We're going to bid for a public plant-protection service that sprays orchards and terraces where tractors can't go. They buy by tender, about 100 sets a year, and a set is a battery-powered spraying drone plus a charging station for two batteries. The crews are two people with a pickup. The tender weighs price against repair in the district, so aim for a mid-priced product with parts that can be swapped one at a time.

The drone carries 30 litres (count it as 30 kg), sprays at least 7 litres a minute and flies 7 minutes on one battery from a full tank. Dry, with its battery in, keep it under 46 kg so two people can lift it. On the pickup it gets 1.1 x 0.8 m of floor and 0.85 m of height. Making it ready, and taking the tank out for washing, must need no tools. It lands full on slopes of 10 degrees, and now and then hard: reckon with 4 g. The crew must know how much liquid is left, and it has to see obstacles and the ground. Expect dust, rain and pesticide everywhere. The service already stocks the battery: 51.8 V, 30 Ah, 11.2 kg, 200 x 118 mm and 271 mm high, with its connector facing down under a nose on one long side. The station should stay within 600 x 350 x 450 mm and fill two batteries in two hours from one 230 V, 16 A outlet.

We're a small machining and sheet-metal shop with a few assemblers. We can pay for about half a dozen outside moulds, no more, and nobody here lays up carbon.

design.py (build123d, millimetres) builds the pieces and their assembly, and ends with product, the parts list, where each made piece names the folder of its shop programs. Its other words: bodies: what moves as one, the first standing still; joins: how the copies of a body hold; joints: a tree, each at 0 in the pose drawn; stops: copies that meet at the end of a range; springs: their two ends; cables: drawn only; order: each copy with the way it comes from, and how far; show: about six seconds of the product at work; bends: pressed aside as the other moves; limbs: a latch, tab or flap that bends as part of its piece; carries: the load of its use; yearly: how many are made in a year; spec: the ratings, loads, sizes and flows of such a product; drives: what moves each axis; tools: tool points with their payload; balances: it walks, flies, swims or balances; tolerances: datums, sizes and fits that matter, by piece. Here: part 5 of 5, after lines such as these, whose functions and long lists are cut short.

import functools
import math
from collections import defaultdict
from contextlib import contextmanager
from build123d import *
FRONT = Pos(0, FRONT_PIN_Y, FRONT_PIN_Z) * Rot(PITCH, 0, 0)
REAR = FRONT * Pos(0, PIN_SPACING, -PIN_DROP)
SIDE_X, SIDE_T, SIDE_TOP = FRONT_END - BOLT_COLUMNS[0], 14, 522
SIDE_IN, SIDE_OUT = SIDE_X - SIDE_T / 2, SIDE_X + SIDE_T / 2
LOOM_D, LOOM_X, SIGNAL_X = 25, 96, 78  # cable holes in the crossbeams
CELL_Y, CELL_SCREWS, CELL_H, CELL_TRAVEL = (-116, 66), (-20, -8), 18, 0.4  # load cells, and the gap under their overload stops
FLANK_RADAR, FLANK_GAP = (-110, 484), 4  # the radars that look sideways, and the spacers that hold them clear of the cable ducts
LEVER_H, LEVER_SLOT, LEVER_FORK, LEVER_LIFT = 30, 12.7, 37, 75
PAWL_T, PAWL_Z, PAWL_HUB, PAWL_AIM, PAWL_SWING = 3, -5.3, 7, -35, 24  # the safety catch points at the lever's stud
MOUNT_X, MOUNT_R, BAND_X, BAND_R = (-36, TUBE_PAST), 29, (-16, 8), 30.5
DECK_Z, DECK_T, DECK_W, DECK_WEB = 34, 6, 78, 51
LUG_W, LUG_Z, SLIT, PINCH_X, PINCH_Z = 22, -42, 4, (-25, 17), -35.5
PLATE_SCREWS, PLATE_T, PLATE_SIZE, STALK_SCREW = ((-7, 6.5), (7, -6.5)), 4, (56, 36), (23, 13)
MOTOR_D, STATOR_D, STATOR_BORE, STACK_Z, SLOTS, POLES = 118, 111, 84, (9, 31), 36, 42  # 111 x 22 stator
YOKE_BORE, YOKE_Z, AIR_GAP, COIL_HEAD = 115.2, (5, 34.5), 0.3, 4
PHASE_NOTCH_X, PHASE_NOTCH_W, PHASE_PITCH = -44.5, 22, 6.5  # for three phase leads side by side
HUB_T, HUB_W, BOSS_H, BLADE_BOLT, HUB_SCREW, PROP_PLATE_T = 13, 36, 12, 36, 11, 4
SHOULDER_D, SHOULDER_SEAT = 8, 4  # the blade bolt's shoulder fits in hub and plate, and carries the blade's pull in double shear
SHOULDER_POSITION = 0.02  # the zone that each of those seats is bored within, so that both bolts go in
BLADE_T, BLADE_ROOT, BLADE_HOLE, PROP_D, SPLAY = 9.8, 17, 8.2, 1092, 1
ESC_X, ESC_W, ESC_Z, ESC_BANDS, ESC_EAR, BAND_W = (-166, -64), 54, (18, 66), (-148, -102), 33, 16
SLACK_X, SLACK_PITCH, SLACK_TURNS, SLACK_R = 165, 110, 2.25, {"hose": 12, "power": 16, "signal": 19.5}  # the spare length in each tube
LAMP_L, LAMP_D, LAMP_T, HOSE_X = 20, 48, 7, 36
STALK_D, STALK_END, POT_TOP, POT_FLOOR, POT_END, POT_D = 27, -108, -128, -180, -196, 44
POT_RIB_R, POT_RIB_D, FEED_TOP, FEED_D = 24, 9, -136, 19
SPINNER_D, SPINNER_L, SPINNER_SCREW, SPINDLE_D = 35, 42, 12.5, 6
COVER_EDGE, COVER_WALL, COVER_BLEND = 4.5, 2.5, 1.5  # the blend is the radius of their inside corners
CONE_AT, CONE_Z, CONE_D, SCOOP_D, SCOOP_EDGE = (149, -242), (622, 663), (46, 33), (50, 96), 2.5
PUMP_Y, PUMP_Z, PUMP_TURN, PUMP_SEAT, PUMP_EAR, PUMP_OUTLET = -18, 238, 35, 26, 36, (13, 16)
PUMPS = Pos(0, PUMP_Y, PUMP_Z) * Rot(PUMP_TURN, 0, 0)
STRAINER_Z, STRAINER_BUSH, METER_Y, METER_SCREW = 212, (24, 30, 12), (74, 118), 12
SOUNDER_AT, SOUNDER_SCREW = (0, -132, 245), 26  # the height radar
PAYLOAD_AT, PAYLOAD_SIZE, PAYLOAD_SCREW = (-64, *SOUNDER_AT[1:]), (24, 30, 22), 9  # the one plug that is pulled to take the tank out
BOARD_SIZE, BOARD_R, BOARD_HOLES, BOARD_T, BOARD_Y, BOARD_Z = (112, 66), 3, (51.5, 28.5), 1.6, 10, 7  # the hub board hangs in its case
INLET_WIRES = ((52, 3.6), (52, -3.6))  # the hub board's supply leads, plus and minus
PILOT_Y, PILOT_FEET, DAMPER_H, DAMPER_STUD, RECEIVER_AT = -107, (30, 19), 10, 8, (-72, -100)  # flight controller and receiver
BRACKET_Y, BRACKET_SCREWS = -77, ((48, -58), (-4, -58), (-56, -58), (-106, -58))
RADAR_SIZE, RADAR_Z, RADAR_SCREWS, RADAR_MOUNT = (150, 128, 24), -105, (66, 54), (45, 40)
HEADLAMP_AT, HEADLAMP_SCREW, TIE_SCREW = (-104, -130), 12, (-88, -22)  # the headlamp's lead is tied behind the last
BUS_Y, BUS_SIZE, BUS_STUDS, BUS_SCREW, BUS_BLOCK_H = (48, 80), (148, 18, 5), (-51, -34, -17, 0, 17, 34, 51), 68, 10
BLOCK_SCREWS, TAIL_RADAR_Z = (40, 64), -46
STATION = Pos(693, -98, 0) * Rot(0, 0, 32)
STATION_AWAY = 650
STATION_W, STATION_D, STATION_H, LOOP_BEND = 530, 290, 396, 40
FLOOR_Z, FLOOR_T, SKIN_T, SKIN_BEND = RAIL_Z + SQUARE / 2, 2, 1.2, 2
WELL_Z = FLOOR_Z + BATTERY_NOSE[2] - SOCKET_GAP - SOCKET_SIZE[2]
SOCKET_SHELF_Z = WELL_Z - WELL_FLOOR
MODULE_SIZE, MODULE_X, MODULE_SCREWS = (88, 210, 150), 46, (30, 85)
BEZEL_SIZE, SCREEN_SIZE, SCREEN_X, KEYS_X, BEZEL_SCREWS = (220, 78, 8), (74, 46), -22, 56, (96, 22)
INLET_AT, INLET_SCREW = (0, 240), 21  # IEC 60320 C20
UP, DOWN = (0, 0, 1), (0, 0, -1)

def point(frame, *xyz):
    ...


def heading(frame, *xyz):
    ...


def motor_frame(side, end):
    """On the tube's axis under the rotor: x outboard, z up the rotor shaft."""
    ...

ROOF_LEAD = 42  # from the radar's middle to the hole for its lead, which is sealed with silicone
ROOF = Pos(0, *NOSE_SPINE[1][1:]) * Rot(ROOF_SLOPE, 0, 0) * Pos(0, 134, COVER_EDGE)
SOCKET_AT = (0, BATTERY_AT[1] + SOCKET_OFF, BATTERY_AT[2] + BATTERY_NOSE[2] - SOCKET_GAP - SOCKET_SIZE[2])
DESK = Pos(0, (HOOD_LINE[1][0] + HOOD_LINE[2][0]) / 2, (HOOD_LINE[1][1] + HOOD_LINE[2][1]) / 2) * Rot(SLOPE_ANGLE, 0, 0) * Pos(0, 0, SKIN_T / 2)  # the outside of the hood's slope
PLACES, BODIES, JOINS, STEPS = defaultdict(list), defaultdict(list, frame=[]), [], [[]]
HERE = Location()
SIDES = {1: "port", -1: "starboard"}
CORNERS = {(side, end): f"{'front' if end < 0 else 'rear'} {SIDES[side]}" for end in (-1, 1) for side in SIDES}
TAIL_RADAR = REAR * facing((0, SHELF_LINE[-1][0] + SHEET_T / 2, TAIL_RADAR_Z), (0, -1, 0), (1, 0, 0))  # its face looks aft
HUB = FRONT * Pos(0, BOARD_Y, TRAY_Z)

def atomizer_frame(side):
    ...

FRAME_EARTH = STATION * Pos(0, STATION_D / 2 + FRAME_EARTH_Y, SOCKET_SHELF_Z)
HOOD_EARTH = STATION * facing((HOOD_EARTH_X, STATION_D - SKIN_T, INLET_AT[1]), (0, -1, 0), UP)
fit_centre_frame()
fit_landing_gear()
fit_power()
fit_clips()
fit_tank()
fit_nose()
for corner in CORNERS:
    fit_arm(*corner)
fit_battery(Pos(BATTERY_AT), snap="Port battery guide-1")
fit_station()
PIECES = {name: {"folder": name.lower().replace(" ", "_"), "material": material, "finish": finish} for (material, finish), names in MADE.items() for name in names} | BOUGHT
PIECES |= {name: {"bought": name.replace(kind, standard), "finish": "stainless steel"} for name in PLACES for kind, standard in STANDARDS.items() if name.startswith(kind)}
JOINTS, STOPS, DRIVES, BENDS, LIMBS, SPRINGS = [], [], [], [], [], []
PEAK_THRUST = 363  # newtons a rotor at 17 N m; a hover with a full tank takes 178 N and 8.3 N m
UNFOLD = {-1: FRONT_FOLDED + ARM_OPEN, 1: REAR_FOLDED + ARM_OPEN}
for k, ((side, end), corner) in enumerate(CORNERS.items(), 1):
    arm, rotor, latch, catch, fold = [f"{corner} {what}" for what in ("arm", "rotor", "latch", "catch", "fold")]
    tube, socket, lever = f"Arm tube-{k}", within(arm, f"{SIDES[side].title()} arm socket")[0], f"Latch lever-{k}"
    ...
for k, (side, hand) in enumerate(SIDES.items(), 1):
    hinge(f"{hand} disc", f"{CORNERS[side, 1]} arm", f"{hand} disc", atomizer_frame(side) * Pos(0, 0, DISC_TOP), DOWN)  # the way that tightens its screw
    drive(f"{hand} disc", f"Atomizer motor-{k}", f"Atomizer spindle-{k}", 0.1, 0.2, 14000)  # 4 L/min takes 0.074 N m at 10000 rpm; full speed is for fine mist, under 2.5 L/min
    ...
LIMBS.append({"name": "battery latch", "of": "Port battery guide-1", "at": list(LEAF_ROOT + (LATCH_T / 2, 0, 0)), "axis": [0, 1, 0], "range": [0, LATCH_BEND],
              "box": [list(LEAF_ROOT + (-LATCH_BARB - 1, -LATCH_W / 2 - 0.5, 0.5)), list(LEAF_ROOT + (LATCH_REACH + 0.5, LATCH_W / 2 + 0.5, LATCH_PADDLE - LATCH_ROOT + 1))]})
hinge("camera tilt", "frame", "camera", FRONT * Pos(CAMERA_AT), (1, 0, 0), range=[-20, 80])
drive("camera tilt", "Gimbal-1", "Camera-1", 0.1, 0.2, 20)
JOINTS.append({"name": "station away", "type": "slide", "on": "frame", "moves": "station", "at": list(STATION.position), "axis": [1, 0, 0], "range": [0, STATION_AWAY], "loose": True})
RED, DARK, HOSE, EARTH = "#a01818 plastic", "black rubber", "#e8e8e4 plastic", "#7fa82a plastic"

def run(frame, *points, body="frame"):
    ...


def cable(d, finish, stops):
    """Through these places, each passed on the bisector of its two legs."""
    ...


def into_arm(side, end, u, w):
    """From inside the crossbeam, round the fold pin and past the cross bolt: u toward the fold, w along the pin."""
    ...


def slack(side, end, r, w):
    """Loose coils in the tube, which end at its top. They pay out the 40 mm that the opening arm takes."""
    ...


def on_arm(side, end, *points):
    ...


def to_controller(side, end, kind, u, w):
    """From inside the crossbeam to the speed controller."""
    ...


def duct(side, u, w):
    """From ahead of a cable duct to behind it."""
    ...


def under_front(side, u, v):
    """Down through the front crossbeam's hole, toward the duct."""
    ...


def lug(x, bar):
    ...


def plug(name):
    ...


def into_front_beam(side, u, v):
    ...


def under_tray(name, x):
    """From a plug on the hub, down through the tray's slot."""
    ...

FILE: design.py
# Rails, drivers and leads
#   51.8 V, 185 A in a full hover, 600 A peak: battery (its button and protection switch cut everything) - socket - two 16 mm2 leads a pole - two covered bus bars
#       four speed controllers, 150 A peak: a pair of 10 mm2 leads each; three 6 mm2 phases to the motor; 12 V to the arm's lamp
#       two atomizer motors, 3 A, with their own drivers: from the auxiliary outlets of the rear controllers
#       hub board, 5 A, 9 A peak: two 2.5 mm2 leads, fused at 20 A on the bar; on the board each branch has its own fuse
#           two pump motors, 2 A, 4 A peak, 6.3 A fuses, with their own drivers: through the payload socket
#           receiver and headlamp, 1 A fuses
#           12 V, 3 A, a 2 A fuse ahead of it, and a resettable fuse for each plug: six radars, flowmeter and camera, 1.7 A in all
#           5 V, 2 A, a 1 A fuse ahead of it, and a second converter from the 12 V behind a diode: flight controller (on both of its plugs) with its two antennas, and the load cells' amplifier
#   Commands, from the flight controller through the hub board: one PWM line to each speed controller, each atomizer and each pump; without pulses they stop
#       CAN 1, 500 kbit/s, a star with 60 ohm at its middle: radars, flowmeter (which meters the pumps), camera tilt, headlamp; CAN 2: the battery, by a lead of its own to the flight controller
#       camera - Ethernet lead - receiver; receiver - serial lead - flight controller
#   station: 230 V 16 A inlet - two charger modules - 58.8 V 25 A to each bay's socket; screen and keys on the modules' 5 V; each battery's CAN to the screen's charge controller
#       earth: inlet - the hood's stud - the frame's stud, and the third core of each module's lead
# The two 8 mm hoses are listed with the cables, simplified: pump - flowmeter - anti-drip valve, 4 L/min at 0.7 bar; they are pulled from the flowmeter to take the tank out
CABLES = []
for bar, (colour, s) in enumerate(((RED, -1), (DARK, 1))):
    for side in SIDES:
        x, stud = side * (15 + 6 * s), side * BUS_STUDS[4]
        CABLES.append(cable(8, colour, run(Pos(SOCKET_AT), (x, 0, 0), (x, 1, -10), (x, 18, -34 + 4 * s)) + run(REAR, (stud, BUS_Y[bar] + 10 * s, 46)) + lug(stud, bar)[::-1]))
        y = BUS_Y[bar] + 4 * s
        rear = run(REAR, (side * 56, y, 54), (side * (88 + 3 * s), 56 + 6 * s, 34), (side * LOOM_X, 34, -5 * s), (side * (LOOM_X + 1), 16, -5 * s), (side * 114, 3, -6 * s))
        CABLES.append(cable(6, colour, lug(side * BUS_STUDS[5], bar) + rear + to_controller(side, 1, "power", 0, side * s * 8.5)))
        front = run(REAR, (side * 74, y, 38), (side * 112, 62 + 4 * s, 4), (side * (116 + 4 * s), 42, -42), (side * (116 + 4 * s), 0, -50), (side * (120 + 4 * s), -24, -46), (side * (141 + 4 * s), -48, -41))
        CABLES.append(cable(6, colour, lug(side * BUS_STUDS[6], bar) + front + duct(side, 3.3 * s, -6)[::-1] + under_front(side, 4 * s + 2, -4)[::-1] + run(FRONT, (side * 108, -1, -3 - 8 * s))
                            + to_controller(side, -1, "power", 0, -side * s * 8.5)))
    CABLES.append(cable(3.6, colour, run(HUB, *[(*INLET_WIRES[bar], BOARD_Z + BOARD_T + up) for up in (0, 24)]) + into_front_beam(1, -2 * s, -6) + under_front(1, -5 + 2 * s, 5) + duct(1, 2.5 + 1.9 * s, 2)
                        + run(REAR, (136, -46, -38 - 2 * s), (108, 0, -42 - 2 * s), (104, 36, -32), (98, 66 + 2 * s, 18), (50, BUS_Y[1] - 6 + 10 * s, 64), (4, BUS_Y[bar] + 6 + 2 * s, 54)) + lug(BUS_STUDS[3], bar)[::-1]))
for side, hand in SIDES.items():
    CABLES.append(cable(4, DARK, plug(f"front {hand} ESC") + into_front_beam(side, 5, 3) + run(FRONT, (side * 98, 6, 3)) + to_controller(side, -1, "signal", 7.5, 0)))
    x, (y, z) = side * (SIDE_OUT + FLANK_GAP + 7), FLANK_RADAR  # the side radar's lead goes in through the truss
    CABLES.append(cable(4, DARK, run(HERE, (x, y - 25, z), (x, y - 36, z + 3), (side * SIDE_X, -156, 494), (side * 132, -172, 505))
                        + run(FRONT, (side * 116, 42, 0), (side * 102, 46, 36), (side * 70, 38, 70), (side * 30, 15, 71)) + plug(f"{hand} radar")[::-1]))
    CABLES.append(cable(4, DARK, plug(f"rear {hand} ESC") + into_front_beam(side, 0, 6) + under_front(side, 2, 7) + duct(side, -4.5, 2)
                        + run(REAR, (side * 138, -46, -50), (side * 108, -22, -62), (side * 92, -6, -42), (side * 92, -6, -24), (side * 110, -7, -3)) + to_controller(side, 1, "signal", 8.5, 0)))
    x, z = side * (PUMP_SEAT + PUMP_OUTLET[0]), PUMP_OUTLET[1]
    CABLES.append(cable(8, HOSE, run(PUMPS, (x, 36, z), (x, METER_Y[0] - 4, z))))
    CABLES.append(cable(8, HOSE, run(PUMPS, (x, METER_Y[1] + 4, z), (x, METER_Y[1] + 12, z), (x + side, METER_Y[1] + 22, z)) + run(HERE, (side * 80, 106, 338), (side * 128, 132, 342), (side * 134, 200, 350), (side * 112, 262, 368))
                        + run(REAR, (side * 99, 3, -42), (side * 100, 3, -24), (side * 116, 1, -3)) + into_arm(side, 1, 0, 0) + slack(side, 1, SLACK_R["hose"], 0)
                        + on_arm(side, 1, (-215, -2, 2), (-170, 0, -8), (-30, 4, 8), (6, 4, 10), (29, 4, -2), (HOSE_X, 4, -24), (HOSE_X, 4, -44), (HOSE_X, 0, -140), (HOSE_X, 0, LUG_Z - PLATE_T + FEED_TOP + 6))))
    CABLES.append(cable(4, DARK, on_arm(side, 1, (-112, -4, 34), (-110, -4, 24), (-90, -5, 12), (4, -5, 8), (29, -5, -4), (HOSE_X, -5, -24), (HOSE_X + 1, -5, -44), (50, -10, -72), (44, -10, -96), (19, -1, -96), (8, 0, -101), (1, 0, -118),
                                        (0, 0, -170), (0, 0, LUG_Z - PLATE_T + POT_FLOOR + SPINNER_L))))
    for k, y in enumerate(CELL_Y):
        CABLES.append(cable(2.5, DARK, run(HERE, (side * (SIDE_X - 6), y - 14, 528), (side * 144, y - 22, 528 + 3 * k), *[(side * 143.5, v, 531) for v in (y - 34, -130) if k], (side * 137, -162, 532 + 3 * k), (side * 112, -186, 556))
                            + run(FRONT, (side * 92, 50, 40 + 3 * k), (side * 62, 44, 72 + 3 * k), (13 + side * 16, 40, 82 + 3 * k)) + plug("load cells")[::-1]))
for side, end in CORNERS:
    CABLES += [cable(5, DARK, on_arm(side, end, (ESC_X[1], y, 32), (-56, y, 33.4), (PHASE_NOTCH_X - 3, y, DECK_Z + STACK_Z[0] - COIL_HEAD - 2.5))) for y in (-PHASE_PITCH, 0, PHASE_PITCH)]
    CABLES.append(cable(3, DARK, on_arm(side, end, (-112, 4, 34), (-110, 4, 25), (-92, 2, 17), (20, 0, 18), (MOUNT_X[1] + LAMP_L - LAMP_T, 0, 14))))
PAYLOAD, PAYLOAD_BACK, PAYLOAD_Z = Pos(PAYLOAD_AT), PAYLOAD_SIZE[1] / 2, -PAYLOAD_SIZE[2] / 2
CABLES += [
    cable(4, DARK, plug("rear radar") + into_front_beam(-1, -5, -2) + under_front(-1, -6, 4) + duct(-1, 4, 2)
          + run(REAR, (-136, -46, -38), (-104, 0, -44), (-72, 70, -44), (-64, 118, TAIL_RADAR_Z)) + run(TAIL_RADAR, (-50, 0, -7), (-38, 0, -7))),
    cable(3, DARK, run(FRONT, (-10, PILOT_Y + 25, 54), (-12, -72, 55), (-28, -60, 68), (-60, -44, 82), (-74, -18, 76), (1 - SIGNAL_X, -6, 56), (1 - SIGNAL_X, -6, 24)) + under_front(-1, -7, -2) + duct(-1, -0.3, 2)
          + run(REAR, (-140, -48, -34), (-110, -2, -38), (-108, 36, -34), (-100, 62, 20), (-56, 44, 62)) + run(Pos(SOCKET_AT), (-4, 22, -24), (0, 2, -12), (0, 0, 0))),
    cable(4, DARK, under_tray("front radar", -3) + run(FRONT, (-2, -44, -60), (0, -58, -98), (0, BRACKET_Y, RADAR_Z))),
    cable(4, DARK, plug("roof radar") + run(ROOF, (0, ROOF_LEAD, -14), (0, ROOF_LEAD, -1), (0, ROOF_LEAD - 5, 6), (0, 25, 7))),
    cable(3, DARK, under_tray("headlamp", -12) + run(FRONT, (-30, -48, 4), (TIE_SCREW[0] + 4, -66, TIE_SCREW[1] - 6), (-98, -56, -112), (HEADLAMP_AT[0], -68, HEADLAMP_AT[1]), (HEADLAMP_AT[0], BRACKET_Y, HEADLAMP_AT[1]))),
    cable(4, DARK, under_tray("camera", 7) + run(FRONT, (8, -48, -120), (4, -60, -184), (0, -74, -195), (0, -86, -195))),
    cable(4, DARK, run(FRONT, (RECEIVER_AT[0] + 10, RECEIVER_AT[1] + 23, 40), (-60, -66, 43), (-36, -56, 58), (-8, -44, 62), (12, -39, 48), (14, -39, 24), (15, -48, -120), (13, -60, -184), (12, -74, -195), (12, -86, -195))),
    cable(3, DARK, plug("receiver") + run(FRONT, (-52, -32, 78), (-72, -56, 50), (-76, -68, 41), (RECEIVER_AT[0] - 4, RECEIVER_AT[1] + 23, 40))),
    cable(3, DARK, run(FRONT, (RECEIVER_AT[0] + 16, RECEIVER_AT[1], 42), (-46, RECEIVER_AT[1], 44), (-36, RECEIVER_AT[1], 52), (6 - PILOT_FEET[0], RECEIVER_AT[1], 54))),
    *[cable(5, DARK, plug(name) + run(FRONT, (x + 12, -32, 80), (x + 2, -58, 62), (x, -72, 55), (x, PILOT_Y + 25, 54))) for name, x in (("controller bus", 4), ("controller outputs", 16))],
    *[cable(4, DARK, under_tray(name, x) + run(HERE, (x - 14, -250, 440), (x - 40, -200, 370), (x - 40, -200, 266)) + run(PAYLOAD, (x + 26, -50, PAYLOAD_Z + 3), (x + 26, -PAYLOAD_BACK - 12, PAYLOAD_Z)))
      for name, x in (("payload sensors", -21.5), ("starboard pump", -26), ("port pump", -30.5))],
    cable(3, DARK, run(PAYLOAD, (7, PAYLOAD_BACK, -6), (9, 28, -6), (20, 44, -7), (31, 38, -7)) + run(Pos(SOUNDER_AT), (-30, 25, -7))),
    cable(3, DARK, run(Pos(SOUNDER_AT), (-20, 25, -7), (-20, 40, -10)) + run(HERE, (-22, -60, 200), (-24, 10, 196), (-28, 56, 262)) + run(PUMPS, (-28, 90, -8), (-28, 92, 4))),
]
for side in SIDES:
    CABLES.append(cable(3, DARK, run(HERE, *[(side * CONE_AT[0], CONE_AT[1], CONE_Z[1] - COVER_WALL - down) for down in (38, 46)])
                        + run(FRONT, (side * 132, -24, 56), (side * 110, -66, 54), (side * 97, -97, 56), (side * 68, PILOT_Y, 56), (side * (PILOT_FEET[0] - 6), PILOT_Y, 56))))
    CABLES.append(cable(4, DARK, run(PAYLOAD, (side * 5, PAYLOAD_BACK, -15), (side * 5, 30, -17)) + run(HERE, (side * 46 - 28, -82, 218), (side * 78, -60, 218))
                        + run(PUMPS, (side * 78, -34, 8), (side * 78, -23, 5))))
    inside = STATION * Pos(0, STATION_D / 2, 0)
    x, back, top = side * MODULE_X, MODULE_SIZE[1] / 2, FLOOR_Z + MODULE_SIZE[2]
    CABLES.append(cable(7, DARK, run(inside, (side * 8, STATION_D / 2 - 22, INLET_AT[1]), (side * 10, 110, INLET_AT[1] + 4), (side * 28, 80, top + 24), (x, 60, top + 10), (x, 56, top), body="station")))
    for colour, s in ((RED, -1), (DARK, 1)):
        CABLES.append(cable(5, colour, run(inside, (x, s * 10, top), (x + side * 3, s * 10, top + 12), (side * 86, s * 10, SOCKET_SHELF_Z - 22), (side * 91, s * 10, SOCKET_SHELF_Z - 8), (side * 91, s * 10, WELL_Z), body="station")))
    CABLES.append(cable(3, DARK, run(inside, (side * 91, -20, WELL_Z), (side * 90, -20, SOCKET_SHELF_Z - 10), (side * 70, -50, SOCKET_SHELF_Z - 20), (side * 20 - 8, -90, SOCKET_SHELF_Z - 8), body="station")
                        + run(STATION * DESK, (SCREEN_X + side * 10, 0, -12), (SCREEN_X + side * 10, 0, 0.2), body="station")))
    x = (KEYS_X, SCREEN_X)[side < 0]
    CABLES.append(cable(3, DARK, run(STATION * DESK, (x, 0, 0.2), (x, 0, -10), body="station") + run(inside, (x, -80, top + 28), (x, -70, top), body="station")))
tag = [(16, 0, 2), (26, 0, 5)]
CABLES.append(cable(3, EARTH, run(STATION, (0, STATION_D - 22, INLET_AT[1] + 4), (4, STATION_D - 34, INLET_AT[1] + 16), (24, STATION_D - 24, INLET_AT[1] + 40), body="station") + run(HOOD_EARTH, *tag[::-1], body="station")))
CABLES.append(cable(3, EARTH, run(HOOD_EARTH, *tag, (52, 0, 30), body="station") + run(FRAME_EARTH, (46, 20, 14), *tag[::-1], body="station")))


def each(what, value):
    return {f"{corner} {what}": value(end) if callable(value) else value for (_, end), corner in CORNERS.items()}


def spraying(turns):
    return each("rotor", 360 * turns) | {f"{hand} {what}": 720 * turns for hand in SIDES.values() for what in ("disc", "pump")}


product = {
    "name": "30 litre agricultural spraying drone with charging station",
    "yearly": 100,
    "pieces": PIECES,
    "bodies": dict(BODIES),
    "joins": JOINS,
    "joints": JOINTS,
    "stops": STOPS,
    "limbs": LIMBS,
    "bends": BENDS,
    "springs": SPRINGS,
    "drives": DRIVES,
    "cables": CABLES,
    "order": STEPS[0],
    "balances": True,
    "tools": [{"on": "Tank-1", "at": [0, -30, 560], "payload_kg": 30}],
    "carries": [{"on": ["Tank-1"], "newtons": 300}],
    "tolerances": {name: {"general": "ISO 2768-mK", "datums": [[0, BLADE_BOLT / 2, 0], [0, BLADE_BOLT, z], [0, -BLADE_BOLT, z]],
                          "features": [{"at": [0, s * BLADE_BOLT, z], "d": SHOULDER_D, "size": "H7", "position": SHOULDER_POSITION} for s in (1, -1)]}
                   for name, z in (("Propeller hub", HUB_T - SHOULDER_SEAT / 2), ("Propeller plate", PROP_PLATE_T / 2))},
    "show": [{"move": {"station away": STATION_AWAY} | each("latch", LEVER_LIFT), "seconds": 1},
             {"move": each("fold", UNFOLD.get) | each("catch", PAWL_SWING), "seconds": 2},
             {"move": each("latch", 0) | each("blade 1", 90 - SPLAY) | each("blade 2", 90 - SPLAY), "seconds": 1},
             {"move": each("catch", 0), "seconds": 0.2},
             {"light": True, "seconds": 0.3},
             {"move": spraying(4) | {"camera tilt": 45}, "seconds": 3, "steady": True}],
    "spec": {"grams": 42400 + 2 * 11200 + 14000, "size": [None, None, 752], "volts": 51.8,
             "loads": [{"on": f"Propeller hub-{k}", "newtons": PEAK_THRUST, "way": list(heading(motor_frame(*corner), *UP))} for k, corner in enumerate(CORNERS, 1)],
             "flows": [{"of": "water", "bar": 1, "in": [0, -30, 560], "out": list(point(PUMPS, side * (PUMP_SEAT + PUMP_OUTLET[0]), 38, PUMP_OUTLET[1])), "bore": 6} for side in SIDES]
             + [{"of": "water", "bar": 1, "in": list(point(atomizer_frame(side), HOSE_X, 0, FEED_TOP)), "out": list(point(atomizer_frame(side), 13, 0, POT_END + 1)), "bore": 5} for side in SIDES]},
}
